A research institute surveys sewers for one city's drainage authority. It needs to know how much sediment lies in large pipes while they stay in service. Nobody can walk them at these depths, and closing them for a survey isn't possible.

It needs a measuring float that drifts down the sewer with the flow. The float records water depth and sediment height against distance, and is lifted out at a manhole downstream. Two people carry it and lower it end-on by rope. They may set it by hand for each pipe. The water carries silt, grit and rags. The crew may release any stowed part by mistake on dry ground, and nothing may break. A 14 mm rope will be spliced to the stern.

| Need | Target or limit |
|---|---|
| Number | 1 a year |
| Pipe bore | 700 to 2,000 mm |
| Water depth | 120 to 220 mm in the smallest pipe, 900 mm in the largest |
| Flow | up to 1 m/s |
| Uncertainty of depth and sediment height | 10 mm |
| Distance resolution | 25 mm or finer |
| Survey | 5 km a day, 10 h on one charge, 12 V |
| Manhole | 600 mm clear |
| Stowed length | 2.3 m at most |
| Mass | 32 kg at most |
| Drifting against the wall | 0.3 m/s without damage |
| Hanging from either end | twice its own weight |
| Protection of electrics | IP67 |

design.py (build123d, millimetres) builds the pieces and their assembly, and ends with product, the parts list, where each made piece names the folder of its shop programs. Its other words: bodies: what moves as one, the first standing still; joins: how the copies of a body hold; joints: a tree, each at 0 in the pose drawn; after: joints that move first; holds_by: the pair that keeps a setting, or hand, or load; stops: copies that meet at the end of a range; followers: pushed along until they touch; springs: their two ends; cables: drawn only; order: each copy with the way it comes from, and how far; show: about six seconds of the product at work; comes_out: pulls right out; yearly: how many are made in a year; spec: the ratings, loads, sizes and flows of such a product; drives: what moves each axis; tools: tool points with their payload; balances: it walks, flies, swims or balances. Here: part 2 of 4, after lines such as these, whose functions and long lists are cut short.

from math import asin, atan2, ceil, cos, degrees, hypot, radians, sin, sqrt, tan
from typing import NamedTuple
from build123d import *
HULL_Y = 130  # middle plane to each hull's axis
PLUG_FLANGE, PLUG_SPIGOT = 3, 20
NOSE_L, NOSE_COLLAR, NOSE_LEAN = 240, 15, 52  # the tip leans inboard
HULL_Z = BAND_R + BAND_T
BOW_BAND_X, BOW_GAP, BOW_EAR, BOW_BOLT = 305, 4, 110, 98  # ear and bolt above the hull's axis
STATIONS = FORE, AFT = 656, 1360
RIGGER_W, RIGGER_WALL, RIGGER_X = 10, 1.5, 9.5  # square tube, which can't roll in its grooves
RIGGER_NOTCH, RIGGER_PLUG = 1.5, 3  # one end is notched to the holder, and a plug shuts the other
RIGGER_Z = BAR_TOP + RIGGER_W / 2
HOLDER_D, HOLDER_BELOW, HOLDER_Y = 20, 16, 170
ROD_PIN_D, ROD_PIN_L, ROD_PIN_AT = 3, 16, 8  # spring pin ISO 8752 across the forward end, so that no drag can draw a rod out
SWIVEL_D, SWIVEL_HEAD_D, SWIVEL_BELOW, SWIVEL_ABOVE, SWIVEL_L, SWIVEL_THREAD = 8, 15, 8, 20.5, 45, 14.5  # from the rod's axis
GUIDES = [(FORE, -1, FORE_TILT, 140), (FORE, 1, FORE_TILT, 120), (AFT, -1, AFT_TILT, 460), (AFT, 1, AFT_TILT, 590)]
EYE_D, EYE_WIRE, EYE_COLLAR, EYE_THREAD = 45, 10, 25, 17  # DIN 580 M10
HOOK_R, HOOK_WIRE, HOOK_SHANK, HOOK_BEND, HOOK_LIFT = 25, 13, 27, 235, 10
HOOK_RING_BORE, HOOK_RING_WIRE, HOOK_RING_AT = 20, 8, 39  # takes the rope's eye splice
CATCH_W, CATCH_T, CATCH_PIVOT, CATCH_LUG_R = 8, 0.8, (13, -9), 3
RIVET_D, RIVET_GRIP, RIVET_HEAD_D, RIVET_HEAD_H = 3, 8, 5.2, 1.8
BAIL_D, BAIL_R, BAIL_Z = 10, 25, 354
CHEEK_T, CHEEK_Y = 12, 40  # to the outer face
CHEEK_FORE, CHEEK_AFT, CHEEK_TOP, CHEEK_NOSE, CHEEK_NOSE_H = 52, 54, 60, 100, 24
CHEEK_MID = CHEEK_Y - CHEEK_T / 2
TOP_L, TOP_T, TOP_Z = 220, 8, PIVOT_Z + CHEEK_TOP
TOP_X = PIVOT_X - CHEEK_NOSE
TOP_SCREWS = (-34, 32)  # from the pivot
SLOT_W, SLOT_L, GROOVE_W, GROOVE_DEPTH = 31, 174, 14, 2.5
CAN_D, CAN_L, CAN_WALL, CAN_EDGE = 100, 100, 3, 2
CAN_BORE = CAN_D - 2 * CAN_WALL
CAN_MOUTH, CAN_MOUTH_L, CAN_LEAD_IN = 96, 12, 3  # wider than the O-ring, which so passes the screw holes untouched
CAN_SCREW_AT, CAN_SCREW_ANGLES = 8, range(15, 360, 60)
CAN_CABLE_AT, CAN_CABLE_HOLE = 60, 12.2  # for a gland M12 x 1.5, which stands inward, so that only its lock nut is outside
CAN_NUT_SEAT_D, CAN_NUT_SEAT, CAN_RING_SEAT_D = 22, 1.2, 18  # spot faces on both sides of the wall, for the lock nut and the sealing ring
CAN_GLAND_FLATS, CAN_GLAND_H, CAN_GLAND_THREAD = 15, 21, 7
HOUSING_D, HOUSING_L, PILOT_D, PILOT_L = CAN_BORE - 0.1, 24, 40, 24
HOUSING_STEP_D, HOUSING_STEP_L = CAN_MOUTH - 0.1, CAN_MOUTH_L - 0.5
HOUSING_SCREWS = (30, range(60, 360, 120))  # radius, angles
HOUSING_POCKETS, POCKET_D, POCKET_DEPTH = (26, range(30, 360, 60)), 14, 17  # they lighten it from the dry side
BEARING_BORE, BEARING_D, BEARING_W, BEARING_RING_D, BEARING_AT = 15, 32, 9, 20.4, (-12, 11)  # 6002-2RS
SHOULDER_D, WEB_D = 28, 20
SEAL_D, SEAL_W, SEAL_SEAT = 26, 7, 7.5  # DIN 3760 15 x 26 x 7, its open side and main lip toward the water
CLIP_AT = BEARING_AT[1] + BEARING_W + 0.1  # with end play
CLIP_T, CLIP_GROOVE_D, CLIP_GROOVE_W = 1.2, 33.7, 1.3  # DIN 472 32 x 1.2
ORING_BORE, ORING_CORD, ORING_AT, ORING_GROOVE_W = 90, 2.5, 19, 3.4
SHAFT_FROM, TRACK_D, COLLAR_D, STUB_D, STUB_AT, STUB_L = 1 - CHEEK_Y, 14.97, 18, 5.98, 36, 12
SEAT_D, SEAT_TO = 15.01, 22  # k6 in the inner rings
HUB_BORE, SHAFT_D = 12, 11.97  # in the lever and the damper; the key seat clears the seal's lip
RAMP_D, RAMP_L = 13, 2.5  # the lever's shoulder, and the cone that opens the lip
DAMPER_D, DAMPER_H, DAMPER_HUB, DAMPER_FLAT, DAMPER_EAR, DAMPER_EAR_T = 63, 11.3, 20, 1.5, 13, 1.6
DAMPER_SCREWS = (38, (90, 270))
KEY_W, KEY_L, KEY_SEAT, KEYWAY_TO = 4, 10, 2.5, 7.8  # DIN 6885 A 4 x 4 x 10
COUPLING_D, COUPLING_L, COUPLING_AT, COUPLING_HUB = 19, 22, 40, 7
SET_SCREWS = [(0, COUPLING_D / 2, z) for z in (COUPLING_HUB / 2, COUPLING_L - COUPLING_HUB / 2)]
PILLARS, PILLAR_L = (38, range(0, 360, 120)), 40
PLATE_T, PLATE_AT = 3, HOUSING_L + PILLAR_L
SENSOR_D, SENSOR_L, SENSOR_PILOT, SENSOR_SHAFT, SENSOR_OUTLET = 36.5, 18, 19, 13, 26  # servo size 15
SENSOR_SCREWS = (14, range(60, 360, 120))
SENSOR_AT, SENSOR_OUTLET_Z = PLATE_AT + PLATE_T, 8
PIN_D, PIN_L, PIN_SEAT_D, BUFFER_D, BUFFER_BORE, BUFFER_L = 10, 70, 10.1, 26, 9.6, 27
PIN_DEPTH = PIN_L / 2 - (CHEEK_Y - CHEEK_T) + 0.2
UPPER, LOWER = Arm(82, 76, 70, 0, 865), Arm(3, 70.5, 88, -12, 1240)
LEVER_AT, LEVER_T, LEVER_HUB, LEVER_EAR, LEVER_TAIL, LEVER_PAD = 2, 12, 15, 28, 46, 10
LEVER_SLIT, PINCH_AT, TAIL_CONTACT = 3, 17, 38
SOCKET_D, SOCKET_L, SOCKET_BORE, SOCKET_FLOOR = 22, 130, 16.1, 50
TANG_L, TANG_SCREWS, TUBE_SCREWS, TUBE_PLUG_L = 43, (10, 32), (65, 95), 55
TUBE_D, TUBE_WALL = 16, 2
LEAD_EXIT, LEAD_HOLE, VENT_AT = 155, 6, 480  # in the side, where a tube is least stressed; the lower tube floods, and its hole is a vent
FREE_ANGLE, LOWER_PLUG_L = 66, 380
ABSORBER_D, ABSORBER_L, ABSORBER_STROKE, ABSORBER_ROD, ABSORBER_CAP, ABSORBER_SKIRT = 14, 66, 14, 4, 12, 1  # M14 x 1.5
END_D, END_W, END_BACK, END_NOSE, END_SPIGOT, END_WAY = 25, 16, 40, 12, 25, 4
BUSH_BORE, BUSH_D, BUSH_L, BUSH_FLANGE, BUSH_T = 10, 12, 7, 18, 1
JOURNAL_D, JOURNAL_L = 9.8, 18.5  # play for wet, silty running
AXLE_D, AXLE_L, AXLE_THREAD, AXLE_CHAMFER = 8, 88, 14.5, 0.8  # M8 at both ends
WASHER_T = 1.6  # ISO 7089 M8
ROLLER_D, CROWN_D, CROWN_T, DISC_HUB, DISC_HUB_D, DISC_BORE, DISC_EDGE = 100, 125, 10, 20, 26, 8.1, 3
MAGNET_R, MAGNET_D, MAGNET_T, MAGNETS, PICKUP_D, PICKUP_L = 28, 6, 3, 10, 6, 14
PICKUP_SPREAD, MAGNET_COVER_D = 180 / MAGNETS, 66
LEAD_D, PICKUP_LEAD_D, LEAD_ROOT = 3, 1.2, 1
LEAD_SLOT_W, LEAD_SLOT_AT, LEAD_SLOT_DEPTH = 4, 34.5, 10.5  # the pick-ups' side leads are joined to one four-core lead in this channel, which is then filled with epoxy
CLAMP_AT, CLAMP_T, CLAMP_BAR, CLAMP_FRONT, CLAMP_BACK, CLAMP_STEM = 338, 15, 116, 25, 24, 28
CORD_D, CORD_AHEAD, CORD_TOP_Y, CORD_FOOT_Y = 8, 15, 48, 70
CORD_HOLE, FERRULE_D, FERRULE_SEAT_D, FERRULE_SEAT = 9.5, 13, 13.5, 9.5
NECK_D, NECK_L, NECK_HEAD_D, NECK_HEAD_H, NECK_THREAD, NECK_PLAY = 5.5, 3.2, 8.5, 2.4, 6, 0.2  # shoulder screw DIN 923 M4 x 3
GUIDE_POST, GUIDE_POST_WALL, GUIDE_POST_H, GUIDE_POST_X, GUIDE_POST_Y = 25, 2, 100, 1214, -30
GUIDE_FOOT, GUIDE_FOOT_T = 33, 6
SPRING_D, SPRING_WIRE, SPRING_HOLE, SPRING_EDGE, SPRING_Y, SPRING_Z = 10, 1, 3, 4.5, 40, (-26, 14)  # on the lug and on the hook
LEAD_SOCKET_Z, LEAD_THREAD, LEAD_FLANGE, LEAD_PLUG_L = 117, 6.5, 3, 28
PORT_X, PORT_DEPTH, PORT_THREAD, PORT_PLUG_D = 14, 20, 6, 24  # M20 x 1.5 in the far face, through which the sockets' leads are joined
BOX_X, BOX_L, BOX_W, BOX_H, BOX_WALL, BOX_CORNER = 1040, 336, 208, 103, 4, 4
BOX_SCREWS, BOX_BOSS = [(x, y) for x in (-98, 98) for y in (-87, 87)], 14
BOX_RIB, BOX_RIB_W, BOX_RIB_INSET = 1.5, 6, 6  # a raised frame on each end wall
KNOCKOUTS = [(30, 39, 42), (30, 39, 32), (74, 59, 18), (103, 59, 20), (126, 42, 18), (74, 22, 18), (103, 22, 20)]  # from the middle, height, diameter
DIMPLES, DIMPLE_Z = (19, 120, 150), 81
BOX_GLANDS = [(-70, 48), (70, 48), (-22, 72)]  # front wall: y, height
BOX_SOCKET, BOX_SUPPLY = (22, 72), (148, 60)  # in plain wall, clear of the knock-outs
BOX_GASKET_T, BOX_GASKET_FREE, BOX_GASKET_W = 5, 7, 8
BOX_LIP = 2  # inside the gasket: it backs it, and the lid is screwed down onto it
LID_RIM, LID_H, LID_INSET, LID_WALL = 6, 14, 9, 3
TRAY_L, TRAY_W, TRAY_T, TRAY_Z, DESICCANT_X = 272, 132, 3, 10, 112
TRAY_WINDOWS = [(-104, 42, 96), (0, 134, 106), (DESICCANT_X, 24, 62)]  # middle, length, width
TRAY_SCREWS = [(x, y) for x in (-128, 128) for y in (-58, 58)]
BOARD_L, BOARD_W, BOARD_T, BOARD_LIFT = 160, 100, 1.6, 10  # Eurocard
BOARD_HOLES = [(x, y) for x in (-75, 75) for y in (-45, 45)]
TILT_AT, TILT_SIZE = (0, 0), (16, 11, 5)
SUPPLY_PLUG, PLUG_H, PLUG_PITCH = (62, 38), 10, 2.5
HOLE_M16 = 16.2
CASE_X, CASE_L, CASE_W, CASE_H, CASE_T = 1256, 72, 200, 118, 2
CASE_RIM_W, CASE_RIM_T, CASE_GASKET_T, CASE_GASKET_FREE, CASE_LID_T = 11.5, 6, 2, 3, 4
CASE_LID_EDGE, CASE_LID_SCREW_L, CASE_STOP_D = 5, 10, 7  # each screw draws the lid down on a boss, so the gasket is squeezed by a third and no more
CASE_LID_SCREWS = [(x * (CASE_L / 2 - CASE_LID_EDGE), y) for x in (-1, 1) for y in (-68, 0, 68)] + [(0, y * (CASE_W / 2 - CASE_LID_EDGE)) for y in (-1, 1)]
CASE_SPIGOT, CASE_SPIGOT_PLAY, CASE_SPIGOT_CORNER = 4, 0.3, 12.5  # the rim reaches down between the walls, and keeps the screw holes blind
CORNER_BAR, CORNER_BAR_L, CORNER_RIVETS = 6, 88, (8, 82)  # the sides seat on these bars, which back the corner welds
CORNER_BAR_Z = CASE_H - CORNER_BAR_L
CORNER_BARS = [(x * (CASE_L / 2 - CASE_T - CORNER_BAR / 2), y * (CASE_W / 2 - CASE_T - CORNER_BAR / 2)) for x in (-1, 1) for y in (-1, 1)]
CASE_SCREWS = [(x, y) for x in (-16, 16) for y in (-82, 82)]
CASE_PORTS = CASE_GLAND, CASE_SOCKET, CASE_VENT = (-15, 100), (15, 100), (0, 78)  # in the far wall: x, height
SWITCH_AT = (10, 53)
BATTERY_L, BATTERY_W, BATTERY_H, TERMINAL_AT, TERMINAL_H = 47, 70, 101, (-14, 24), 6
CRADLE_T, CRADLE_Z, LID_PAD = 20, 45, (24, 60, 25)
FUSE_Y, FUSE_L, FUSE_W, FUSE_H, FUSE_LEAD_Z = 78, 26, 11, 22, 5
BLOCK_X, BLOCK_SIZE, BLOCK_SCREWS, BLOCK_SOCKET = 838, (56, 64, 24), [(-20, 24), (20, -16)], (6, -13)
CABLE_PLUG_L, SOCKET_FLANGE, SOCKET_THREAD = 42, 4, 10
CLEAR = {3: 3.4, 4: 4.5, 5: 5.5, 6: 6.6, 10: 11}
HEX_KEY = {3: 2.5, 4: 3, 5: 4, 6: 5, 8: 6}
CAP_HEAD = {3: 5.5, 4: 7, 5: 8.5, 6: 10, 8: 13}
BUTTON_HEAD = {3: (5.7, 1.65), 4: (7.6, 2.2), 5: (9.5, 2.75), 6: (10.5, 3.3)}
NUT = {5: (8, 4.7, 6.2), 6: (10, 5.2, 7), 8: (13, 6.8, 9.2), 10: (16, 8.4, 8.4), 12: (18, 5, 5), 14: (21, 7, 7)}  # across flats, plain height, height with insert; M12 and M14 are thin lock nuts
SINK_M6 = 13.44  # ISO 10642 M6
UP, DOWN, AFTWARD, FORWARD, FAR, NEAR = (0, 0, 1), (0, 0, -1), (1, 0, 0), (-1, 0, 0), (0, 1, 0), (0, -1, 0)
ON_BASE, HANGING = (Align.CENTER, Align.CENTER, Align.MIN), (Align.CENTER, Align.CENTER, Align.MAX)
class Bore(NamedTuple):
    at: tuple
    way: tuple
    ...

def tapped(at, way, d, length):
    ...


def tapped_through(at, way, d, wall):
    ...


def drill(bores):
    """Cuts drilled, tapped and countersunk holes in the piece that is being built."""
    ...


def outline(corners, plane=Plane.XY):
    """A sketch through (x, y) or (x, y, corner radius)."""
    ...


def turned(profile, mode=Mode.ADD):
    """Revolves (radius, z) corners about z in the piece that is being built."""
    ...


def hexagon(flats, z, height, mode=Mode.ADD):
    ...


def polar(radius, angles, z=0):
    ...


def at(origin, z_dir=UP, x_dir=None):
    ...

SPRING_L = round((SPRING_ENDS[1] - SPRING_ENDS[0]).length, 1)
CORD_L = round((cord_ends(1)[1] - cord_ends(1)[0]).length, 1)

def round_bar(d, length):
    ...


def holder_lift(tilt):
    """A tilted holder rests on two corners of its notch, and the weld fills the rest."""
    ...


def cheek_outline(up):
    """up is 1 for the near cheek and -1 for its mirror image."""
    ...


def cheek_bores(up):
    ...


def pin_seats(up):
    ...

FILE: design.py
def make_near_cheek():
    with BuildPart() as cheek:
        extrude(cheek_outline(1), CHEEK_T, dir=UP)
        Cylinder(PILOT_D / 2, CHEEK_T, align=HANGING, mode=Mode.SUBTRACT)
        with Locations(*pin_seats(1)):
            Cylinder(PIN_SEAT_D / 2, PIN_DEPTH, align=ON_BASE, mode=Mode.SUBTRACT)
        drill(cheek_bores(1))
    return cheek.part


def make_far_cheek():
    near = make_near_cheek()
    with BuildPart() as cheek:
        add(near)
        mirror(about=Plane.XZ, mode=Mode.REPLACE)
    return cheek.part


TOP_BORES = ([Bore((CHEEK_NOSE + x, side * CHEEK_MID, TOP_T), DOWN, CLEAR[5], TOP_T + 1) for x in TOP_SCREWS for side in (-1, 1)]
             + [Bore((BLOCK_X - TOP_X + x, y, TOP_T), DOWN, CLEAR[4], TOP_T + 1) for x, y in BLOCK_SCREWS])


def top_outline():
    w, s = CHEEK_Y, SLOT_W / 2
    return outline([(0, -w), (TOP_L, -w, 2), (TOP_L, w, 2), (0, w), (0, s), (SLOT_L, s, 5.5), (SLOT_L, -s, 5.5), (0, -s)])


def make_top_plate():
    with BuildPart() as plate:
        extrude(top_outline(), TOP_T, dir=UP)
        with Locations((TOP_L / 2, 0, TOP_T)):  # the folded arm's socket lies in this groove
            Box(TOP_L, GROOVE_W, GROOVE_DEPTH, align=HANGING, mode=Mode.SUBTRACT)
        drill(TOP_BORES)
    return plate.part


def radial(d, angles, z):
    """Points round a diameter, each with the way to the axis."""
    return list(zip(polar(d / 2, angles, z), polar(-1, angles)))


HOUSING_BORES = ([tapped(p, UP, 5, 11) for p in polar(*HOUSING_SCREWS)] + [tapped(p, DOWN, 3, 7.5) for p in polar(*PILLARS, HOUSING_L)]
                 + [tapped(p, DOWN, 4, 8) for p in polar(*DAMPER_SCREWS, HOUSING_L)] + [tapped(p, way, 4, 9.5) for p, way in radial(HOUSING_STEP_D, CAN_SCREW_ANGLES, CAN_SCREW_AT)]
                 + [Bore(p, DOWN, POCKET_D, POCKET_DEPTH) for p in polar(*HOUSING_POCKETS, HOUSING_L)])
PILOT_FIT = PILOT_D - 0.04


def make_bearing_housing():
    r, step, pilot, seat, seal = HOUSING_D / 2, HOUSING_STEP_D / 2, PILOT_FIT / 2, BEARING_D / 2, SEAL_D / 2
    with BuildPart() as housing:
        turned([(seal + 0.5, -PILOT_L), (pilot - 1, -PILOT_L), (pilot, 1 - PILOT_L), (pilot, 0), (step - 0.5, 0), (step, 0.5),
                (step, HOUSING_STEP_L - 0.3), (step - 0.3, HOUSING_STEP_L), (r, HOUSING_STEP_L), (r, HOUSING_L - 1), (r - 1, HOUSING_L),
                (seat + 0.5, HOUSING_L), (seat, HOUSING_L - 0.5), (seat, BEARING_AT[0]), (SHOULDER_D / 2, BEARING_AT[0]), (SHOULDER_D / 2, BEARING_AT[0] - 1.5),
                (WEB_D / 2, BEARING_AT[0] - 1.5), (WEB_D / 2, SEAL_SEAT - PILOT_L), (seal, SEAL_SEAT - PILOT_L), (seal, 1.4 - PILOT_L)])
        with Locations((0, 0, CLIP_AT)):
            Cylinder(CLIP_GROOVE_D / 2, CLIP_GROOVE_W, align=ON_BASE, mode=Mode.SUBTRACT)
        low, high = ORING_AT - ORING_GROOVE_W / 2, ORING_AT + ORING_GROOVE_W / 2
        turned([(ORING_BORE / 2, low), (r + 1, low), (r + 1, high), (ORING_BORE / 2, high)], Mode.SUBTRACT)
        drill(HOUSING_BORES)
    return housing.part


KEY_AT, RAMP_AT = LEVER_AT + LEVER_T / 2 - CHEEK_Y, LEVER_AT + LEVER_T - CHEEK_Y


def make_pivot_shaft():
    r, track, seat, collar, stub, end = SHAFT_D / 2, TRACK_D / 2, SEAT_D / 2, COLLAR_D / 2, STUB_D / 2, STUB_AT + STUB_L
    first, second = BEARING_AT
    with BuildPart() as shaft:
        turned([(0, SHAFT_FROM), (r - 0.6, SHAFT_FROM), (r, SHAFT_FROM + 1.4), (r, RAMP_AT), (RAMP_D / 2, RAMP_AT), (track, RAMP_AT + RAMP_L), (track, first - 1), (seat, first),
                (seat, first + BEARING_W), (collar, first + BEARING_W), (collar, second), (seat, second), (seat, SEAT_TO - 0.5), (seat - 0.5, SEAT_TO), (r, SEAT_TO),
                (r, STUB_AT - 0.5), (r - 0.5, STUB_AT), (stub, STUB_AT), (stub, end - 0.5), (stub - 0.5, end), (0, end)])
        with BuildSketch(Plane((HUB_BORE / 2 - KEY_SEAT, 0, KEY_AT), x_dir=UP, z_dir=AFTWARD)):
            SlotOverall(KEY_L, KEY_W)
        extrude(amount=KEY_W, mode=Mode.SUBTRACT)
        with Locations((HUB_BORE / 2 - DAMPER_FLAT, 0, HOUSING_L)):  # on the upper arm it turns the damper's rotor
            Box(HUB_BORE, HUB_BORE, STUB_AT - HOUSING_L, align=(Align.MIN, Align.CENTER, Align.MIN), mode=Mode.SUBTRACT)
    return shaft.part


CAN_BORES = [Bore(p, way, CLEAR[4], CAN_WALL + 1) for p, way in radial(CAN_D, CAN_SCREW_ANGLES, CAN_SCREW_AT)]
CAN_NUT_FACE, CAN_RING_FACE = (CAN_NUT_SEAT - CAN_D / 2, 0, CAN_CABLE_AT), (-CAN_BORE / 2 - 0.1, 0, CAN_CABLE_AT)
CAN_CABLE_BORE = Bore(CAN_NUT_FACE, AFTWARD, CAN_CABLE_HOLE, CAN_WALL + 1)


def make_sensor_can():
    r, bore, mouth = CAN_D / 2, CAN_BORE / 2, CAN_MOUTH / 2
    with BuildPart() as can:
        turned([(0, CAN_L), (0, CAN_L - CAN_WALL), (bore, CAN_L - CAN_WALL), (bore, CAN_MOUTH_L + CAN_LEAD_IN), (mouth, CAN_MOUTH_L), (mouth, 0.5), (mouth + 0.5, 0), (r, 0), (r, CAN_L, CAN_EDGE)])
        for face, way, d in ((CAN_NUT_FACE, FORWARD, CAN_NUT_SEAT_D), (CAN_RING_FACE, AFTWARD, CAN_RING_SEAT_D)):
            with Locations(at(face, way)):
                Cylinder(d / 2, CAN_WALL, align=ON_BASE, mode=Mode.SUBTRACT)
        drill([*CAN_BORES, CAN_CABLE_BORE])
    return can.part


def make_sensor_plate():
    with BuildPart() as plate:
        with BuildSketch() as flat:
            RegularPolygon(PILLARS[0] + 8, 3)
            fillet(flat.vertices(), 4)
            with Locations(*polar(*PILLARS), *polar(*SENSOR_SCREWS)):
                Circle(CLEAR[3] / 2, mode=Mode.SUBTRACT)
            Circle(SENSOR_PILOT / 2 + 0.1, mode=Mode.SUBTRACT)
        extrude(amount=PLATE_T)
    return plate.part


def make_buffer_ring():
    with BuildPart() as ring:
        Cylinder(BUFFER_D / 2, BUFFER_L)
        Cylinder(BUFFER_BORE / 2, BUFFER_L, mode=Mode.SUBTRACT)  # stretched onto its pin
    return ring.part


# ================================================================ arms
def lever_outline(arm):
    """The lower lever's ear runs on as a tail, which meets the buffer at the end of its fall."""
    fore, aft, h = arm.root + TANG_SCREWS[0] - LEVER_PAD, arm.root + TANG_SCREWS[1] + LEVER_PAD, arm.offset
    tail = [(LEVER_SLIT / 2 + 3, -LEVER_EAR, 5.5), (LEVER_SLIT / 2 + 3, -LEVER_TAIL, 3), (LEVER_HUB, -LEVER_TAIL, 3)] if arm is LOWER else [(LEVER_HUB, -LEVER_EAR, 3)]
    return outline([(-LEVER_HUB, -LEVER_EAR, 3), *tail, (LEVER_HUB, LEVER_HUB, 20), (aft, h - LEVER_PAD, 9), (aft, h + LEVER_PAD, 9), (fore, h + LEVER_PAD, 9), (-LEVER_HUB, LEVER_HUB, 20)])


def lever_bores(arm):
    side = (-LEVER_HUB, -PINCH_AT, LEVER_T / 2)
    return [*[Bore((arm.root + s, arm.offset, LEVER_T), DOWN, CLEAR[6], LEVER_T + 1, sink=SINK_M6) for s in TANG_SCREWS],
            Bore(side, AFTWARD, CLEAR[5], LEVER_HUB - 1), tapped_through(side, AFTWARD, 5, 2 * LEVER_HUB)]


def lever(arm):
    with BuildPart() as plate:
        extrude(lever_outline(arm), LEVER_T, dir=UP)
        Cylinder(HUB_BORE / 2, LEVER_T, align=ON_BASE, mode=Mode.SUBTRACT)
        Box(KEYWAY_TO, KEY_W, LEVER_T, align=(Align.MIN, Align.CENTER, Align.MIN), mode=Mode.SUBTRACT)
        Box(LEVER_SLIT, LEVER_TAIL, LEVER_T, align=(Align.CENTER, Align.MAX, Align.MIN), mode=Mode.SUBTRACT)
        drill(lever_bores(arm))
    return plate.part


def make_upper_lever():
    return lever(UPPER)


def make_lower_lever():
    return lever(LOWER)


SOCKET_BORES = ([tapped_through((LEVER_AT, 0, z), FORWARD, 6, SOCKET_D / 2 + LEVER_AT) for z in TANG_SCREWS]
                + [Bore((0, -SOCKET_D / 2, z), FAR, CLEAR[5], SOCKET_D / 2) for z in TUBE_SCREWS])


def make_arm_socket():
    with BuildPart() as socket:
        Cylinder(SOCKET_D / 2, SOCKET_L, align=ON_BASE)
        chamfer(socket.edges().filter_by(GeomType.CIRCLE), 1)
        drill([Bore((0, 0, SOCKET_L), DOWN, SOCKET_BORE, SOCKET_L - SOCKET_FLOOR, sink=SOCKET_BORE + 1)])
        with Locations((LEVER_AT, 0, 0)):  # the tang that lies on the lever
            Box(SOCKET_D, SOCKET_D, TANG_L, align=(Align.MIN, Align.CENTER, Align.MIN), mode=Mode.SUBTRACT)
        drill(SOCKET_BORES)
    return socket.part


def tube_length(arm):
    return arm.length - END_BACK - arm.root - SOCKET_FLOOR


def tube_bores(arm):
    side_hole = Bore((-TUBE_D / 2, 0, (LEAD_EXIT if arm is UPPER else VENT_AT) - SOCKET_FLOOR), AFTWARD, LEAD_HOLE, TUBE_D / 3)
    return [Bore((0, -TUBE_D / 2, z - SOCKET_FLOOR), FAR, CLEAR[5], TUBE_D / 3) for z in TUBE_SCREWS] + [side_hole]


def arm_tube(arm):
    with BuildPart() as tube:
        with BuildSketch():
            Circle(TUBE_D / 2)
            Circle(TUBE_D / 2 - TUBE_WALL, mode=Mode.SUBTRACT)
        extrude(amount=tube_length(arm))
        drill(tube_bores(arm))
    return tube.part


def make_upper_arm():
    return arm_tube(UPPER)


def make_lower_arm():
    return arm_tube(LOWER)


END_SPIGOT_D = TUBE_D - 2 * TUBE_WALL - 0.2  # leaves a line of epoxy
TUBE_PLUG_BORES = [tapped_through((0, -END_SPIGOT_D / 2, z - SOCKET_FLOOR), FAR, 5, END_SPIGOT_D) for z in TUBE_SCREWS]


def tube_plug(length):
    """Two screws draw it, and the tube round it, against the socket's wall."""
    with BuildPart() as plug:
        add(round_bar(END_SPIGOT_D, length))
        drill(TUBE_PLUG_BORES)
    return plug.part


def make_tube_plug():
    return tube_plug(TUBE_PLUG_L)


def make_lower_plug():
    return tube_plug(LOWER_PLUG_L)


PICKUP_AT, PICKUP_Y, _ = polar(MAGNET_R, [PICKUP_SPREAD / 2])[0]
LEAD_CHANNEL = [(0, side * PICKUP_Y, -z) for side, z in ((-1, PICKUP_AT), (-1, LEAD_SLOT_AT), (1, LEAD_SLOT_AT), (1, PICKUP_AT))]
END_WAY_BORE = Bore((0, 0, -END_BACK - END_SPIGOT), UP, END_WAY, END_SPIGOT + END_BACK - LEAD_SLOT_AT)
END_BORES = [Bore((END_W / 2, y, z), FORWARD, d, END_W + 1) for y, z, d in ((0, 0, BUSH_D), *[(side * PICKUP_Y, -PICKUP_AT, PICKUP_D + 0.1) for side in (-1, 1)])]


def make_arm_end():
    """Its origin is on the wheel's axle; the two distance pick-ups sit in the small cross holes."""
    r, spigot, tip = END_D / 2, END_SPIGOT_D / 2, -END_BACK - END_SPIGOT
    with BuildPart() as end:
        turned([(0, tip), (spigot - 0.5, tip), (spigot, tip + 0.5), (spigot, -END_BACK), (TUBE_D / 2, -END_BACK), (r, 5 - END_BACK), (r, END_NOSE - 3), (r - 3, END_NOSE), (0, END_NOSE)])
        Box(END_W, 2 * END_D, -2 * tip, mode=Mode.INTERSECT)
        drill([END_WAY_BORE, *END_BORES])
        with BuildSketch(Plane.YZ.offset(END_W / 2)):
            for a, b in zip(LEAD_CHANNEL, LEAD_CHANNEL[1:]):
                SlotCenterPoint((Vector(a[1:]) + Vector(b[1:])) / 2, b[1:], LEAD_SLOT_W)
        extrude(amount=-LEAD_SLOT_DEPTH, mode=Mode.SUBTRACT)
    return end.part


def make_wheel_axle():
    with BuildPart() as axle:
        Cylinder(AXLE_D / 2, AXLE_L)
        chamfer(axle.edges().filter_by(GeomType.CIRCLE), AXLE_CHAMFER)
        Cylinder(JOURNAL_D / 2, JOURNAL_L)
    return axle.part


def make_roller_disc():
    with BuildPart() as disc:
        Cylinder(ROLLER_D / 2, DISC_HUB, align=ON_BASE)
        fillet(disc.edges().filter_by(GeomType.CIRCLE), DISC_EDGE)
        Cylinder(DISC_BORE / 2, DISC_HUB, align=ON_BASE, mode=Mode.SUBTRACT)
    return disc.part


MAGNET_PLACES = polar(MAGNET_R, range(0, 360, 360 // MAGNETS))
MAGNET_SEAT = MAGNET_D - 0.2
CROWN_BORES = [Bore(p, UP, MAGNET_SEAT, MAGNET_T) for p in MAGNET_PLACES]


def make_crown_disc():
    with BuildPart() as disc:
        Cylinder(CROWN_D / 2, CROWN_T, align=ON_BASE)
        fillet(disc.edges().filter_by(GeomType.CIRCLE), DISC_EDGE)
        Cylinder(DISC_HUB_D / 2, DISC_HUB, align=ON_BASE)
        Cylinder(DISC_BORE / 2, DISC_HUB, align=ON_BASE, mode=Mode.SUBTRACT)
        drill(CROWN_BORES)
    return disc.part


def make_magnet_cover():
    """A wide side washer that shuts the magnets in."""
    return make_ring(8.4, MAGNET_COVER_D, WASHER_T)


CLAMP_BORES = ([Bore((0, 0, CLAMP_T), DOWN, TUBE_D + 0.2, CLAMP_T + 1)]
               + [Bore((-CORD_AHEAD, side * CORD_TOP_Y, CLAMP_T), DOWN, d, depth) for side in (-1, 1) for d, depth in ((CORD_HOLE, CLAMP_T + 1), (FERRULE_SEAT_D, FERRULE_SEAT))]
               + [tapped_through((CLAMP_BACK, 0, CLAMP_T / 2), FORWARD, 6, CLAMP_BACK - TUBE_D / 2)])


def clamp_outline():
    bar, stem, back = CLAMP_BAR / 2, CLAMP_STEM / 2, CLAMP_FRONT - 2 * CORD_AHEAD
    return outline([(-CLAMP_FRONT, -bar, 3), (back, -bar, 3), (back, -stem, 6.5), (CLAMP_BACK, -stem, 3), (CLAMP_BACK, stem, 3), (back, stem, 6.5), (back, bar, 3), (-CLAMP_FRONT, bar, 3)])


def make_cord_clamp():
    with BuildPart() as clamp:
        extrude(clamp_outline(), CLAMP_T, dir=UP)
        drill(CLAMP_BORES)
    return clamp.part


# ================================================================ battery case
CASE_RIVETS = [(x, CASE_W / 2 * y / abs(y), CORNER_BAR_Z + z) for x, y in CORNER_BARS for z in CORNER_RIVETS]
CASE_TRAY_BORES = ([Bore((x, y, 0), UP, CLEAR[5], CASE_T + 1) for x, y in CASE_SCREWS] + [Bore((x, CASE_W / 2, z), NEAR, HOLE_M16, CASE_T + 1) for x, z in CASE_PORTS]
                   + [Bore(p, NEAR if p[1] > 0 else FAR, RIVET_D + 0.1, CASE_T + 1) for p in CASE_RIVETS])
CORNER_BAR_BORES = [Bore((0, CORNER_BAR / 2, z), NEAR, RIVET_D + 0.1, CORNER_BAR + 1) for z in CORNER_RIVETS]


def case_section(inset):
    w, bend = CASE_W / 2 - inset, 2 * CASE_T - inset
    return [(-w, CASE_H), (-w, inset, bend), (w, inset, bend), (w, CASE_H)]


def make_case_tray():
    with BuildPart() as tray:
        extrude(outline(case_section(0) + case_section(CASE_T)[::-1], Plane.YZ), CASE_L / 2, both=True)
        drill(CASE_TRAY_BORES)
    return tray.part


def make_case_side():
    with BuildPart() as side:
        extrude(outline(case_section(CASE_T)), CASE_T, dir=UP)
    return side.part


def make_corner_bar():
    with BuildPart() as bar:
        Box(CORNER_BAR, CORNER_BAR, CORNER_BAR_L, align=ON_BASE)
        drill(CORNER_BAR_BORES)
    return bar.part


def case_frame():
    with BuildSketch() as flat:
        Rectangle(CASE_L, CASE_W)
        RectangleRounded(CASE_L - 2 * CASE_RIM_W, CASE_W - 2 * CASE_RIM_W, 2, mode=Mode.SUBTRACT)
    return flat.sketch


CASE_RIM_TOP = CASE_RIM_T + CASE_GASKET_T
CASE_RIM_BORES = [tapped((x, y, CASE_RIM_TOP), DOWN, 4, CASE_LID_SCREW_L - CASE_LID_T + 1.2) for x, y in CASE_LID_SCREWS]


def spigot_outline():
    """Its corners pass the corner bars."""
    with BuildSketch() as flat:
        Rectangle(CASE_L - 2 * (CASE_T + CASE_SPIGOT_PLAY), CASE_W - 2 * (CASE_T + CASE_SPIGOT_PLAY))
        chamfer(flat.vertices(), CASE_SPIGOT_CORNER)
    return flat.sketch


def make_case_rim():
    with BuildPart() as rim:
        extrude(case_frame(), CASE_RIM_T)
        extrude(case_frame() & spigot_outline(), CASE_SPIGOT, dir=DOWN)
        with Locations(*CASE_LID_SCREWS):
            Cylinder(CASE_STOP_D / 2, CASE_RIM_TOP, align=ON_BASE)
        drill(CASE_RIM_BORES)
    return rim.part


def make_case_gasket():
    """It runs unbroken inboard of the bosses, so the screws stand outside the seal."""
    with BuildPart() as gasket:
        extrude(case_frame(), CASE_GASKET_FREE)
        with Locations(*CASE_LID_SCREWS):
            Cylinder(CASE_STOP_D / 2, CASE_GASKET_FREE, align=ON_BASE, mode=Mode.SUBTRACT)
    return gasket.part


LID_TAB = (GUIDE_POST_X - CASE_X, GUIDE_POST_Y)  # carries the guide post
CASE_LID_BORES = ([Bore((x, y, CASE_LID_T), DOWN, CLEAR[4], CASE_LID_T + 1) for x, y in CASE_LID_SCREWS]
                  + [Bore((*place, CASE_LID_T), DOWN, d, CASE_LID_T + 1) for place, d in ((SWITCH_AT, 6.2), (LID_TAB, CLEAR[6]))])


def make_case_lid():
    with BuildPart() as lid:
        with BuildSketch():
            RectangleRounded(CASE_L + 2, CASE_W + 2, 2)
            with Locations(LID_TAB):
                RectangleRounded(GUIDE_FOOT, GUIDE_FOOT, 3)
        extrude(amount=CASE_LID_T)
        drill(CASE_LID_BORES)
    return lid.part


def make_battery_cradle():
    with BuildPart() as cradle:
        with BuildSketch():
            Rectangle(CASE_L - 2 * CASE_T, CASE_W - 2 * CASE_T)
            Rectangle(BATTERY_L - 2, 2 * BATTERY_W - 2, mode=Mode.SUBTRACT)  # grips the two blocks
            with Locations(*CORNER_BARS):
                Rectangle(CORNER_BAR, CORNER_BAR, mode=Mode.SUBTRACT)
        extrude(amount=CRADLE_T)
    return cradle.part


def make_lid_pad():
    with BuildPart() as pad:
        Box(*LID_PAD, align=ON_BASE)
    return pad.part


def make_guide_post():
    with BuildPart() as post:
        with BuildSketch():
            RectangleRounded(GUIDE_POST, GUIDE_POST, GUIDE_POST_WALL + 1)
            RectangleRounded(GUIDE_POST - 2 * GUIDE_POST_WALL, GUIDE_POST - 2 * GUIDE_POST_WALL, 1, mode=Mode.SUBTRACT)
        extrude(amount=GUIDE_POST_H)
    return post.part


GUIDE_FOOT_BORES = [tapped_through((0, 0, GUIDE_FOOT_T), DOWN, 6, GUIDE_FOOT_T)]


def make_guide_foot():
    with BuildPart() as foot:
        with BuildSketch():
            RectangleRounded(GUIDE_FOOT, GUIDE_FOOT, 3)
        extrude(amount=GUIDE_FOOT_T)
        drill(GUIDE_FOOT_BORES)
    return foot.part


# ================================================================ inside the logger box
TRAY_BORES = [tapped_through((x, y, TRAY_T), DOWN, 3, TRAY_T) for x, y in BOARD_HOLES]


def make_mounting_plate():
    with BuildPart() as plate:
        with BuildSketch():
            RectangleRounded(TRAY_L, TRAY_W, 6)
            for x, length, width in TRAY_WINDOWS:
                with Locations((x, 0)):
                    RectangleRounded(length, width, 10, mode=Mode.SUBTRACT)
            with Locations(*TRAY_SCREWS):
                Circle(CLEAR[4] / 2, mode=Mode.SUBTRACT)
        extrude(amount=TRAY_T)
        drill(TRAY_BORES)
    return plate.part


def make_logger_board():
    with BuildPart() as board:
        with BuildSketch():
            Rectangle(BOARD_L, BOARD_W)
            with Locations(*BOARD_HOLES):
                Circle(3.2 / 2, mode=Mode.SUBTRACT)
        extrude(amount=BOARD_T)
    return board.part


# ================================================================ bought parts
BOX_THREADS = ([((x, y, BOX_H), DOWN, 5, 16) for x, y in BOX_SCREWS] + [((x, y, 0), UP, 5, 14) for x, y in BOX_SCREWS]
               + [((x, y, TRAY_Z), DOWN, 4, 7) for x, y in TRAY_SCREWS])

def box_rim(width, boss=BOX_BOSS):
    """The box's wall and screw bosses, seen from above."""
    with BuildSketch() as flat:
        RectangleRounded(BOX_L, BOX_W, BOX_CORNER)
        RectangleRounded(BOX_L - 2 * width, BOX_W - 2 * width, 2, mode=Mode.SUBTRACT)
        for x, y in BOX_SCREWS:
            with Locations((x, y)):
                Circle(boss / 2)
                Rectangle(boss, BOX_W / 2 - abs(y) - 1, align=(Align.CENTER, Align.MIN if y > 0 else Align.MAX))
    return flat.sketch


def make_box_gasket():
    with BuildPart() as gasket:
        extrude(box_rim(BOX_GASKET_W), BOX_GASKET_FREE)
        with Locations(*BOX_SCREWS):
            Cylinder(6 / 2, BOX_GASKET_FREE, align=ON_BASE, mode=Mode.SUBTRACT)
    return gasket.part


def make_logger_box():
    with BuildPart() as box:
        extrude(box_rim(BOX_WALL), BOX_H)
        extrude(Pos(0, 0, BOX_H - BOX_WALL) * box_rim(BOX_GASKET_W + BOX_LIP, BOX_BOSS + 2 * BOX_LIP), BOX_WALL + BOX_GASKET_T)
        extrude(Pos(0, 0, BOX_H) * box_rim(BOX_GASKET_W), BOX_GASKET_T, mode=Mode.SUBTRACT)  # the gasket's bed
        Box(BOX_L - BOX_WALL, BOX_W - BOX_WALL, LID_WALL, align=ON_BASE)
        with Locations(*TRAY_SCREWS):
            Cylinder(6, TRAY_Z, align=ON_BASE)
        for side in (-1, 1):
            with BuildSketch(Plane((0, side * BOX_W / 2, 0), x_dir=(side, 0, 0), z_dir=(0, -side, 0))):
                for x, z, d in KNOCKOUTS:
                    with Locations((-x, z), (x, z)):
                        Circle(d / 2 + 1.2)
                        Circle(d / 2, mode=Mode.SUBTRACT)
                with Locations(*[(k * x, DIMPLE_Z) for x in DIMPLES for k in (-1, 1)]):
                    Circle(2.5)
            extrude(amount=1, mode=Mode.SUBTRACT)
            with BuildSketch(Plane((side * BOX_L / 2, 0, BOX_H / 2), x_dir=FAR, z_dir=(side, 0, 0))):
                RectangleRounded(BOX_W - 2 * BOX_RIB_INSET, BOX_H - 2 * BOX_RIB_INSET, BOX_CORNER)
                RectangleRounded(BOX_W - 2 * (BOX_RIB_INSET + BOX_RIB_W), BOX_H - 2 * (BOX_RIB_INSET + BOX_RIB_W), 2, mode=Mode.SUBTRACT)
            extrude(amount=BOX_RIB)
        with Locations(*[at((-BOX_L / 2, y, z), AFTWARD) for y, z in (*BOX_GLANDS, BOX_SOCKET)], at((BOX_SUPPLY[0], BOX_W / 2, BOX_SUPPLY[1]), NEAR)):
            Cylinder(HOLE_M16 / 2, BOX_WALL, align=ON_BASE, mode=Mode.SUBTRACT)
        for point, way, d, length in BOX_THREADS:
            with Locations(at(point, way)):
                Cylinder(d / 2, length, align=ON_BASE, mode=Mode.SUBTRACT)
    return box.part


def make_box_lid():
    with BuildPart() as lid:
        with BuildSketch():
            RectangleRounded(BOX_L, BOX_W, BOX_CORNER)
        extrude(amount=LID_RIM)
        with BuildSketch(Plane.XY.offset(LID_RIM)):
            RectangleRounded(BOX_L - 2 * LID_INSET - 4, BOX_W - 2 * LID_INSET + 4, 5)
        extrude(amount=LID_H - LID_RIM, taper=14)
        with BuildSketch():
            RectangleRounded(BOX_L - 4 * LID_INSET, BOX_W - 3 * LID_INSET, 3)
            with Locations(*BOX_SCREWS):
                Circle(BOX_BOSS / 2 + BOX_LIP, mode=Mode.SUBTRACT)
        extrude(amount=LID_H - LID_WALL, mode=Mode.SUBTRACT)
        with Locations(*BOX_SCREWS):
            Cylinder(CLEAR[5] / 2, LID_H, align=ON_BASE, mode=Mode.SUBTRACT)
    return lid.part


def shank(d, length, top=0):
    turned([(0, top), (0, -length), (d / 2 - 0.12 * d, -length), (d / 2, 0.12 * d - length), (d / 2, top)])


def make_cap_screw(d, length):
    r = CAP_HEAD[d] / 2
    with BuildPart() as screw:
        shank(d, length)
        turned([(0, 0), (r, 0), (r, 0.9 * d), (0.9 * r, d), (0, d)])
        hexagon(HEX_KEY[d], 0.45 * d, d, Mode.SUBTRACT)
    return screw.part


def make_button_screw(d, length):
    r, h = BUTTON_HEAD[d][0] / 2, BUTTON_HEAD[d][1]
    with BuildPart() as screw:
        shank(d, length)
        with BuildSketch(Plane.XZ):
            with BuildLine():
                Polyline((0.45 * r, h), (0, h), (0, 0), (r, 0), (r, 0.15 * h))
                RadiusArc((r, 0.15 * h), (0.45 * r, h), -r)
            make_face()
        revolve(axis=Axis.Z)
        hexagon(0.6 * d, 0.3 * h, h, Mode.SUBTRACT)
    return screw.part


def make_sunk_screw(length):
    with BuildPart() as screw:
        shank(6, length)
        turned([(0, 0), (0, 3 - SINK_M6 / 2), (3, 3 - SINK_M6 / 2), (SINK_M6 / 2, 0)])
        hexagon(4, -2.6, 3, Mode.SUBTRACT)
    return screw.part


def make_shoulder_screw():
    """Its origin is where the shoulder seats."""
    top = NECK_L + NECK_HEAD_H
    with BuildPart() as screw:
        shank(4, NECK_THREAD)
        turned([(0, 0), (NECK_D / 2, 0), (NECK_D / 2, NECK_L), (NECK_HEAD_D / 2, NECK_L), (NECK_HEAD_D / 2, top, 0.8), (0, top)])
        with Locations((0, 0, top)):
            Box(NECK_HEAD_D, 1.2, 1.2, align=HANGING, mode=Mode.SUBTRACT)
    return screw.part


def make_rivet():
    r, head = RIVET_D / 2, RIVET_HEAD_D / 2
    dome = (head ** 2 + RIVET_HEAD_H ** 2) / (2 * RIVET_HEAD_H)
    with BuildPart() as rivet:
        with BuildSketch(Plane.XZ):
            with BuildLine():
                Polyline((head, 0), (r, 0), (r, -RIVET_GRIP), (head, -RIVET_GRIP))
                RadiusArc((head, -RIVET_GRIP), (0, -RIVET_GRIP - RIVET_HEAD_H), dome)
                Line((0, -RIVET_GRIP - RIVET_HEAD_H), (0, RIVET_HEAD_H))
                RadiusArc((0, RIVET_HEAD_H), (head, 0), dome)
            make_face()
        revolve(axis=Axis.Z)
    return rivet.part


def make_spring_pin():
    with BuildPart() as pin:
        Cylinder(ROD_PIN_D / 2, ROD_PIN_L)
        chamfer(pin.edges().filter_by(GeomType.CIRCLE), 0.3)
        Cylinder(0.3 * ROD_PIN_D, ROD_PIN_L, mode=Mode.SUBTRACT)
        Box(0.12 * ROD_PIN_D, ROD_PIN_D, ROD_PIN_L, align=(Align.CENTER, Align.MAX, Align.CENTER), mode=Mode.SUBTRACT)
    return pin.part


def make_wing_nut():
    span, height, boss, lobe = 40, 20.8, 10.4, 4  # DIN 315 M8
    with BuildPart() as nut:
        Cone(8, 6.4, boss, align=ON_BASE)
        for side in (-1, 1):
            wing = [(side * 5, 2), (side * span / 2, boss + 2, lobe), (side * span / 2, height, lobe), (side * 12, height, lobe), (side * 5, boss - 1)]
            extrude(outline(wing, Plane.XZ), 1.6, both=True)
        Cylinder(SWIVEL_D / 2, height, align=ON_BASE, mode=Mode.SUBTRACT)
    return nut.part


def make_nut(d, insert=True):
    flats, height, whole = NUT[d]
    with BuildPart() as nut:
        hexagon(flats, 0, height)
        if insert:
            Cylinder(0.46 * flats, whole, align=ON_BASE)
        Cylinder(d / 2, whole, align=ON_BASE, mode=Mode.SUBTRACT)
    return nut.part


def make_ring(bore, d, height):
    """Washers and bearing rings."""
    with BuildPart() as ring:
        Cylinder(d / 2, height, align=ON_BASE)
        Cylinder(bore / 2, height, align=ON_BASE, mode=Mode.SUBTRACT)
    return ring.part


def make_magnet():
    with BuildPart() as magnet:
        Cylinder(MAGNET_D / 2, MAGNET_T, align=ON_BASE)
    return magnet.part


def make_pick_up():
    with BuildPart() as pick_up:
        Cylinder(PICKUP_D / 2, PICKUP_L)
        with Locations(at((0, 0, 0), FORWARD)):  # the root of its lead
            Cylinder(PICKUP_LEAD_D, PICKUP_D / 2 + LEAD_ROOT, align=ON_BASE)
    return pick_up.part


def make_rubber_pad(d, height):
    with BuildPart() as pad:
        Cone(0.42 * d, d / 2, height, align=HANGING)
    return pad.part


def make_wing_screw(length):
    span, height, boss, lobe = 33, 17, 8, 5.4  # DIN 316 M6
    with BuildPart() as screw:
        shank(6, length)
        Cone(6.5, 5.5, boss, align=ON_BASE)
        for side in (-1, 1):
            wing = [(side * 3, 1), (side * span / 2, boss - 1, lobe), (side * span / 2, height, lobe - 1), (side * 7, height, lobe - 1), (side * 3, boss - 1)]
            extrude(outline(wing, Plane.XZ), 1.5, both=True)
    return screw.part


def make_knurled_screw(d, length, head, height, collar, collar_height, grooves):
    with BuildPart() as screw:
        shank(d, length)
        turned([(0, 0), (collar / 2, 0), (collar / 2, collar_height), (head / 2, collar_height), (head / 2, height, head / 12), (0, height)])
        with Locations((0, 0, collar_height)):
            with PolarLocations(head / 2 + head / 30, grooves):
                Cylinder(head / 16, height, align=ON_BASE, mode=Mode.SUBTRACT)
    return screw.part


def make_lid_screw():
    with BuildPart() as screw:
        shank(5, 30)
        turned([(0, 0), (7, 0), (7, 5, 1), (0, 5)])
        with Locations((0, 0, 5)):
            Box(14, 1.4, 2, align=HANGING, mode=Mode.SUBTRACT)
    return screw.part


def make_standoff(length):
    with BuildPart() as standoff:
        hexagon(5.5, 0, length)
        shank(3, 6)
        with Locations((0, 0, length)):
            Cylinder(1.5, 7, align=HANGING, mode=Mode.SUBTRACT)
    return standoff.part


def make_eye_bolt():
    with BuildPart() as bolt:
        shank(10, EYE_THREAD)
        turned([(0, 0), (EYE_COLLAR / 2, 0), (EYE_COLLAR / 2, 3.6), (2.8, 8), (0, 8)])
        with Locations(Location((0, 0, EYE_D / 2), (90, 0, 0))):
            Torus((EYE_D - EYE_WIRE) / 2, EYE_WIRE / 2)
    return bolt.part


def make_rope_hook():
    """Its origin is the middle of the bend; the rope is spliced into the ring at its foot."""
    with BuildPart() as hook:
        with BuildLine(Plane.XZ):
            Line((HOOK_R, -HOOK_SHANK), (HOOK_R, 0))
            CenterArc((0, 0), HOOK_R, 0, HOOK_BEND)
        with BuildSketch(Plane((HOOK_R, 0, -HOOK_SHANK))):
            Circle(HOOK_WIRE / 2)
        sweep()
        with Locations(Location((HOOK_R, 0, -HOOK_RING_AT), (90, 0, 0))):
            Torus((HOOK_RING_BORE + HOOK_RING_WIRE) / 2, HOOK_RING_WIRE / 2)
        with BuildSketch(Plane.XZ):  # the catch's lug
            with Locations(CATCH_PIVOT):
                Circle(CATCH_LUG_R)
                Rectangle(HOOK_R - CATCH_PIVOT[0], 2 * CATCH_LUG_R, align=(Align.MIN, Align.CENTER))
                Circle(RIVET_D / 2 + 0.05, mode=Mode.SUBTRACT)
        extrude(amount=CATCH_W / 2 - CATCH_T - 0.1, both=True)
    return hook.part


CATCH_BACK = CATCH_PIVOT[1] - CATCH_LUG_R - 1.5 * CATCH_T
CATCH_TIP = -sqrt((HOOK_R - HOOK_WIRE / 2) ** 2 - CATCH_BACK ** 2)


def make_hook_catch():
    """A channel riveted astride the hook's lug; it gives only inward, and its spring, which lies inside it, holds it against the tip."""
    x, z = CATCH_PIVOT
    tip, back, heel, top = CATCH_TIP, CATCH_BACK, x + CATCH_LUG_R + 0.5, z + CATCH_LUG_R + 0.5
    with BuildPart() as catch:
        with BuildSketch(Plane.XZ):
            add(outline([(tip, back), (heel, back), (heel, top, 3), (x - CATCH_LUG_R, top, 3), (tip, back + 3 * CATCH_T)]))
            with Locations(CATCH_PIVOT):
                Circle(RIVET_D / 2 + 0.05, mode=Mode.SUBTRACT)
        extrude(amount=CATCH_W / 2, both=True)
        with Locations((0, 0, back + CATCH_T)):
            Box(2 * HOOK_R, CATCH_W - 2 * CATCH_T, HOOK_R, align=ON_BASE, mode=Mode.SUBTRACT)
    return catch.part


def make_stow_spring():
    """Its ends are the crowns of its two eyes."""
    eye = (SPRING_D - SPRING_WIRE) / 2
    with BuildPart() as spring:
        with Locations((0, 0, SPRING_L / 2)):
            Cylinder(SPRING_D / 2, SPRING_L - 4 * eye + 2 * SPRING_WIRE)  # the coils
        with Locations(*[Location((0, 0, z), (90, 0, 0)) for z in (eye, SPRING_L - eye)]):
            Torus(eye, SPRING_WIRE / 2)
    return spring.part


def make_shock_cord():
    """One strand with an eye round the bail and a ball ferrule that seats in the clamp."""
    eye = (BAIL_D + CORD_D) / 2
    with BuildPart() as cord:
        with Locations(Location((0, 0, 0), (90, 0, 0))):
            Torus(eye, CORD_D / 2 - 0.1)
        with Locations((0, 0, eye + 1)):
            Cylinder(CORD_D / 2, CORD_L - eye, align=ON_BASE)
        with Locations((0, 0, CORD_L + sqrt(FERRULE_D ** 2 - CORD_HOLE ** 2) / 2)):
            Sphere(FERRULE_D / 2)
    return cord.part


def make_shaft_seal():
    """Its closed back lies on z = 0."""
    r, outer = TRACK_D / 2, SEAL_D / 2
    with BuildPart() as seal:
        turned([(r + 1.5, 0), (outer - 0.4, 0), (outer, 0.7), (outer, SEAL_W), (outer - 1.3, SEAL_W), (outer - 1.3, 2), (r + 2.2, 2), (r + 2.4, 6.5), (r + 1.5, 6.5), (r, 5), (r + 1.3, 1.6), (r, 0.6)])
    return seal.part


def make_circlip():
    outer = CLIP_GROOVE_D / 2
    with BuildPart() as clip:
        with BuildSketch():
            Circle(outer)
            with Locations((0, -0.6)):
                Circle(outer - 2.6, mode=Mode.SUBTRACT)
            with Locations(*[(side * 5.8, -12.7) for side in (-1, 1)]):
                Circle(2.4)
                Circle(1.25, mode=Mode.SUBTRACT)
            Rectangle(6.6, CLIP_GROOVE_D, align=(Align.CENTER, Align.MAX), mode=Mode.SUBTRACT)
        extrude(amount=CLIP_T)
    return clip.part


def make_o_ring():
    with BuildPart() as ring:
        Torus((ORING_BORE + ORING_CORD) / 2, ORING_CORD / 2)
    return ring.part


def make_key():
    with BuildPart() as key:
        with BuildSketch():
            SlotOverall(KEY_L, KEY_W)
        extrude(amount=KEY_W)
    return key.part


def make_damper_case():
    with BuildPart() as case:
        with BuildSketch():
            SlotCenterToCenter(2 * DAMPER_SCREWS[0], DAMPER_EAR, rotation=DAMPER_SCREWS[1][0])
            with Locations(*polar(*DAMPER_SCREWS)):
                Circle(CLEAR[4] / 2, mode=Mode.SUBTRACT)
        extrude(amount=DAMPER_EAR_T)
        turned([(0, 0), (DAMPER_D / 2, 0), (DAMPER_D / 2, DAMPER_H, 1.5), (0, DAMPER_H)])
        Cylinder(DAMPER_HUB / 2 + 0.1, DAMPER_H, align=ON_BASE, mode=Mode.SUBTRACT)
    return case.part


def make_damper_rotor():
    with BuildPart() as rotor:
        with BuildSketch(Plane.XY.offset(0.3)):
            Circle(DAMPER_HUB / 2)
            with BuildSketch(mode=Mode.SUBTRACT):
                Circle(HUB_BORE / 2 + 0.01)
                with Locations((HUB_BORE / 2 - DAMPER_FLAT + 0.02, 0)):
                    Rectangle(HUB_BORE, HUB_BORE, align=(Align.MIN, Align.CENTER), mode=Mode.SUBTRACT)
        extrude(amount=DAMPER_H - 0.3)
    return rotor.part


def make_absorber():
    """Its origin, and its rod's, is the middle of the cap; its nose is the cap's stop."""
    r, nose, bore = ABSORBER_D / 2, -ABSORBER_SKIRT - ABSORBER_STROKE, ABSORBER_ROD / 2 + 0.03
    end, floor = nose - ABSORBER_L, nose - 3 * ABSORBER_STROKE
    with BuildPart() as body:
        turned([(0, end), (r - 1, end), (r, end + 1), (r, nose - 1), (r - 1, nose), (bore, nose), (bore, floor), (0, floor)])
        with Locations(*[(side * r, 0, end) for side in (-1, 1)]):  # spanner flats
            Box(2, ABSORBER_D, 8, align=ON_BASE, mode=Mode.SUBTRACT)
    return body.part


def make_absorber_rod():
    with BuildPart() as rod:
        Sphere(ABSORBER_CAP / 2, arc_size1=0, align=ON_BASE)
        Cylinder(ABSORBER_CAP / 2, ABSORBER_SKIRT, align=HANGING)
        Cylinder(ABSORBER_ROD / 2, 3 * ABSORBER_STROKE, align=HANGING)
    return rod.part


def make_coupling():
    r, hub = COUPLING_D / 2, COUPLING_HUB
    with BuildPart() as coupling:
        folds = [p for z in (hub, hub + 3, hub + 6) for p in ((r, z), (r - 3, z + 0.5), (r - 3, z + 1.5), (r, z + 2))]
        turned([(3, 0), (r, 0), *folds, (r, COUPLING_L), (3, COUPLING_L)])
        with Locations(*[at(p, NEAR) for p in SET_SCREWS]):
            Cylinder(3 / 2, r, align=ON_BASE, mode=Mode.SUBTRACT)
    return coupling.part


def make_set_screw(d, length):
    with BuildPart() as screw:
        shank(d, length)
        hexagon(d / 2, -d / 2, d, Mode.SUBTRACT)
    return screw.part


def make_sensor_case():
    with BuildPart() as case:
        turned([(3.05, -2), (SENSOR_PILOT / 2, -2), (SENSOR_PILOT / 2, 0), (SENSOR_D / 2, 0), (SENSOR_D / 2, SENSOR_L, 1), (0, SENSOR_L), (0, 10.2), (3.05, 10.2)])
        with Locations(at((SENSOR_D / 2 - 2, 0, SENSOR_OUTLET_Z), AFTWARD)):  # cable terminal
            Cylinder(5.5, SENSOR_OUTLET - SENSOR_D / 2 + 2, align=ON_BASE)
        with Locations(*polar(*SENSOR_SCREWS)):
            Cylinder(1.5, 7, align=ON_BASE, mode=Mode.SUBTRACT)
    return case.part


def make_sensor_shaft():
    with BuildPart() as shaft:
        turned([(0, -SENSOR_SHAFT), (2.5, -SENSOR_SHAFT), (3, 0.5 - SENSOR_SHAFT), (3, 10), (0, 10)])
    return shaft.part


def make_grommet(hole, bore, wall, lip, barb):
    """Its groove lies between z = 0 and z = -wall."""
    r = hole / 2
    with BuildPart() as grommet:
        turned([(bore / 2, -wall - lip), (r, -wall - lip), (r + barb, -wall), (r, -wall), (r, 0), (r + lip * 0.75, 0), (r + lip * 0.5, lip), (bore / 2, lip)])
    return grommet.part


def make_bush():
    r, end = BUSH_D / 2, BUSH_T - BUSH_L
    with BuildPart() as bush:
        turned([(BUSH_BORE / 2, end), (r - 0.4, end), (r, end + 0.8), (r, 0), (BUSH_FLANGE / 2, 0), (BUSH_FLANGE / 2, BUSH_T), (BUSH_BORE / 2, BUSH_T)])
    return bush.part


def make_port_plug():
    with BuildPart() as plug:
        turned([(0, -PORT_THREAD), (10, -PORT_THREAD), (10, 0), (PORT_PLUG_D / 2, 0), (PORT_PLUG_D / 2, 3, 1), (0, 3)])
        with Locations((0, 0, 3)):
            Box(16, 2, 2, align=HANGING, mode=Mode.SUBTRACT)
    return plug.part


def make_gland():
    with BuildPart() as gland:
        turned([(0, -8), (8, -8), (8, 7), (0, 7)])
        hexagon(19, 0, 5.5)
        hexagon(19, 6.5, 8)
        turned([(0, 14), (9, 14), (9, 23, 4), (0, 23)])
        Cylinder(3.6, 50, mode=Mode.SUBTRACT)
    return gland.part


def make_can_gland():
    """Its sealing ring lies on z = 0."""
    r = CAN_GLAND_FLATS / 2
    with BuildPart() as gland:
        turned([(3.5, -CAN_GLAND_THREAD), (6, -CAN_GLAND_THREAD), (6, 0), (r, 0), (r, 1), (6.2, 1), (6.2, 6), (r - 0.3, 6), (r - 0.3, CAN_GLAND_H, 3), (3.5, CAN_GLAND_H)])
        hexagon(CAN_GLAND_FLATS, 1, 4)
        hexagon(CAN_GLAND_FLATS, 6, 7.5)
        Cylinder(3.6, 2 * CAN_GLAND_H, mode=Mode.SUBTRACT)
    return gland.part


def make_vent():
    with BuildPart() as vent:
        turned([(3, -8), (8, -8), (8, 8, 2), (0, 8), (0, 0), (3, 0)])
        hexagon(19, 0, 4)
    return vent.part


def make_gland_nut():
    with BuildPart() as nut:
        hexagon(21, 0, 4)
        Cylinder(8, 4, align=ON_BASE, mode=Mode.SUBTRACT)
    return nut.part


def make_panel_socket():
    with BuildPart() as socket:
        Cylinder(8, SOCKET_THREAD, align=HANGING)
        hexagon(19, 0, SOCKET_FLANGE)
        with Locations((0, 0, SOCKET_FLANGE)):
            Cylinder(6, 9, align=HANGING, mode=Mode.SUBTRACT)
    return socket.part


def make_cable_plug():
    with BuildPart() as plug:
        turned([(0, -8), (6, -8), (6, 0), (7.5, 0), (7.5, 9), (6.5, 9), (6.5, 26), (4.2, CABLE_PLUG_L), (0, CABLE_PLUG_L)])
    return plug.part


def make_lead_socket():
    with BuildPart() as socket:
        Cylinder(5.5, LEAD_THREAD, align=HANGING)
        hexagon(13, 0, LEAD_FLANGE)
        with Locations((0, 0, LEAD_FLANGE)):
            Cylinder(4, 7, align=HANGING, mode=Mode.SUBTRACT)
    return socket.part


def make_lead_plug():
    with BuildPart() as plug:
        turned([(0, -6), (4, -6), (4, 0), (4.8, 0), (4.8, 7), (4.2, 7), (4.2, 19), (2.5, LEAD_PLUG_L), (0, LEAD_PLUG_L)])
    return plug.part


def make_socket_cap():
    with BuildPart() as cap:
        turned([(0, -8), (6, -8), (6, 0), (8, 0), (8, 7, 1), (0, 7)])
    return cap.part


def make_socket_block():
    """It hangs under the top plate."""
    with BuildPart() as block:
        Box(*BLOCK_SIZE, align=HANGING)
        fillet(block.edges().filter_by(Axis.Z), 3)
        with Locations(*BLOCK_SCREWS):
            Cylinder(2, 12, align=HANGING, mode=Mode.SUBTRACT)
        with Locations(at((BLOCK_SOCKET[0], -BLOCK_SIZE[1] / 2, BLOCK_SOCKET[1]), FAR)):
            Cylinder(8, SOCKET_THREAD + 2, align=ON_BASE, mode=Mode.SUBTRACT)
    return block.part


def make_board_plug(poles):
    with BuildPart() as plug:
        Box(5.8, (poles - 1) * PLUG_PITCH + 4.9, PLUG_H - 3, align=ON_BASE)
        Box(4.1, (poles - 1) * PLUG_PITCH + 3.2, PLUG_H, align=ON_BASE)
    return plug.part


def make_tilt_sensor():
    with BuildPart() as sensor:
        Box(*TILT_SIZE, align=ON_BASE)
    return sensor.part


def make_battery():
    with BuildPart() as battery:
        Box(BATTERY_L, BATTERY_W, BATTERY_H, align=ON_BASE)
        fillet(battery.edges().filter_by(Axis.Z), 2)
        with Locations(*[(TERMINAL_AT[0], side * TERMINAL_AT[1], BATTERY_H) for side in (-1, 1)]):
            Box(4.8, 0.8, TERMINAL_H, align=ON_BASE)
    return battery.part


def make_fuse_holder():
    """The blade fuse is drawn out upward, under a cap."""
    with BuildPart() as holder:
        Box(FUSE_L, FUSE_W, 2 * FUSE_LEAD_Z, align=ON_BASE)
        Box(FUSE_L - 8, FUSE_W - 2, FUSE_H, align=ON_BASE)
    return holder.part


def make_main_switch():
    """Its case lies against the lid's underside."""
    with BuildPart() as switch:
        Box(13, 8, 10, align=HANGING)
        Cylinder(3, CASE_LID_T + 4, align=ON_BASE)
        Cylinder(1.5, CASE_LID_T + 14, align=ON_BASE)
        with Locations((-4.7, 0, -10), (4.7, 0, -10)):
            Box(0.8, 2, 4, align=HANGING)
    return switch.part


def make_switch_boot():
    with BuildPart() as boot:
        turned([(3, 0), (11, 0), (11, 3), (3, 18, 2), (0, 18), (0, 15), (2, 15), (3, 5)])
    return boot.part


def make_post_plug():
    with BuildPart() as plug:
        with BuildSketch():
            RectangleRounded(GUIDE_POST, GUIDE_POST, GUIDE_POST_WALL + 1)
        extrude(amount=4)
        fillet(plug.edges().group_by(Axis.Z)[-1], 2)
        with BuildSketch():
            RectangleRounded(GUIDE_POST - 2 * GUIDE_POST_WALL, GUIDE_POST - 2 * GUIDE_POST_WALL, 1.5)
        extrude(amount=-12)
    return plug.part


def make_outrigger_plug():
    """Its domed head is flush with the tube, and passes the guide block."""
    with BuildPart() as plug:
        with BuildSketch():
            RectangleRounded(RIGGER_W, RIGGER_W, RIGGER_WALL)
        extrude(amount=RIGGER_PLUG)
        fillet(plug.edges().group_by(Axis.Z)[-1], RIGGER_WALL - 0.1)
        Box(RIGGER_W - 2 * RIGGER_WALL, RIGGER_W - 2 * RIGGER_WALL, RIGGER_W, align=HANGING)
    return plug.part


def make_desiccant():
    with BuildPart() as bag:
        Box(40, 80, 14, align=ON_BASE)
        fillet(bag.edges(), 5)
    return bag.part


# ================================================================ assembly
SIDES, ARMS = (-1, 1), (UPPER, LOWER)  # near side and upper arm first
HULLS = [Pos(NOSE_L + PLUG_FLANGE, side * HULL_Y, HULL_Z) for side in SIDES]
BOW_BANDS = [Pos(BOW_BAND_X, side * HULL_Y, HULL_Z) for side in SIDES]
HULL_BANDS = [Pos(x, side * HULL_Y, HULL_Z) * Rot(0, 0, 90 - 90 * side) for x in STATIONS for side in SIDES]  # y outboard
HOLDERS = [Pos(x - side * RIGGER_X, side * (HOLDER_Y + holder_lift(tilt)), RIGGER_Z) * Rot(0, -tilt, 0) for x, side, tilt, _ in GUIDES]
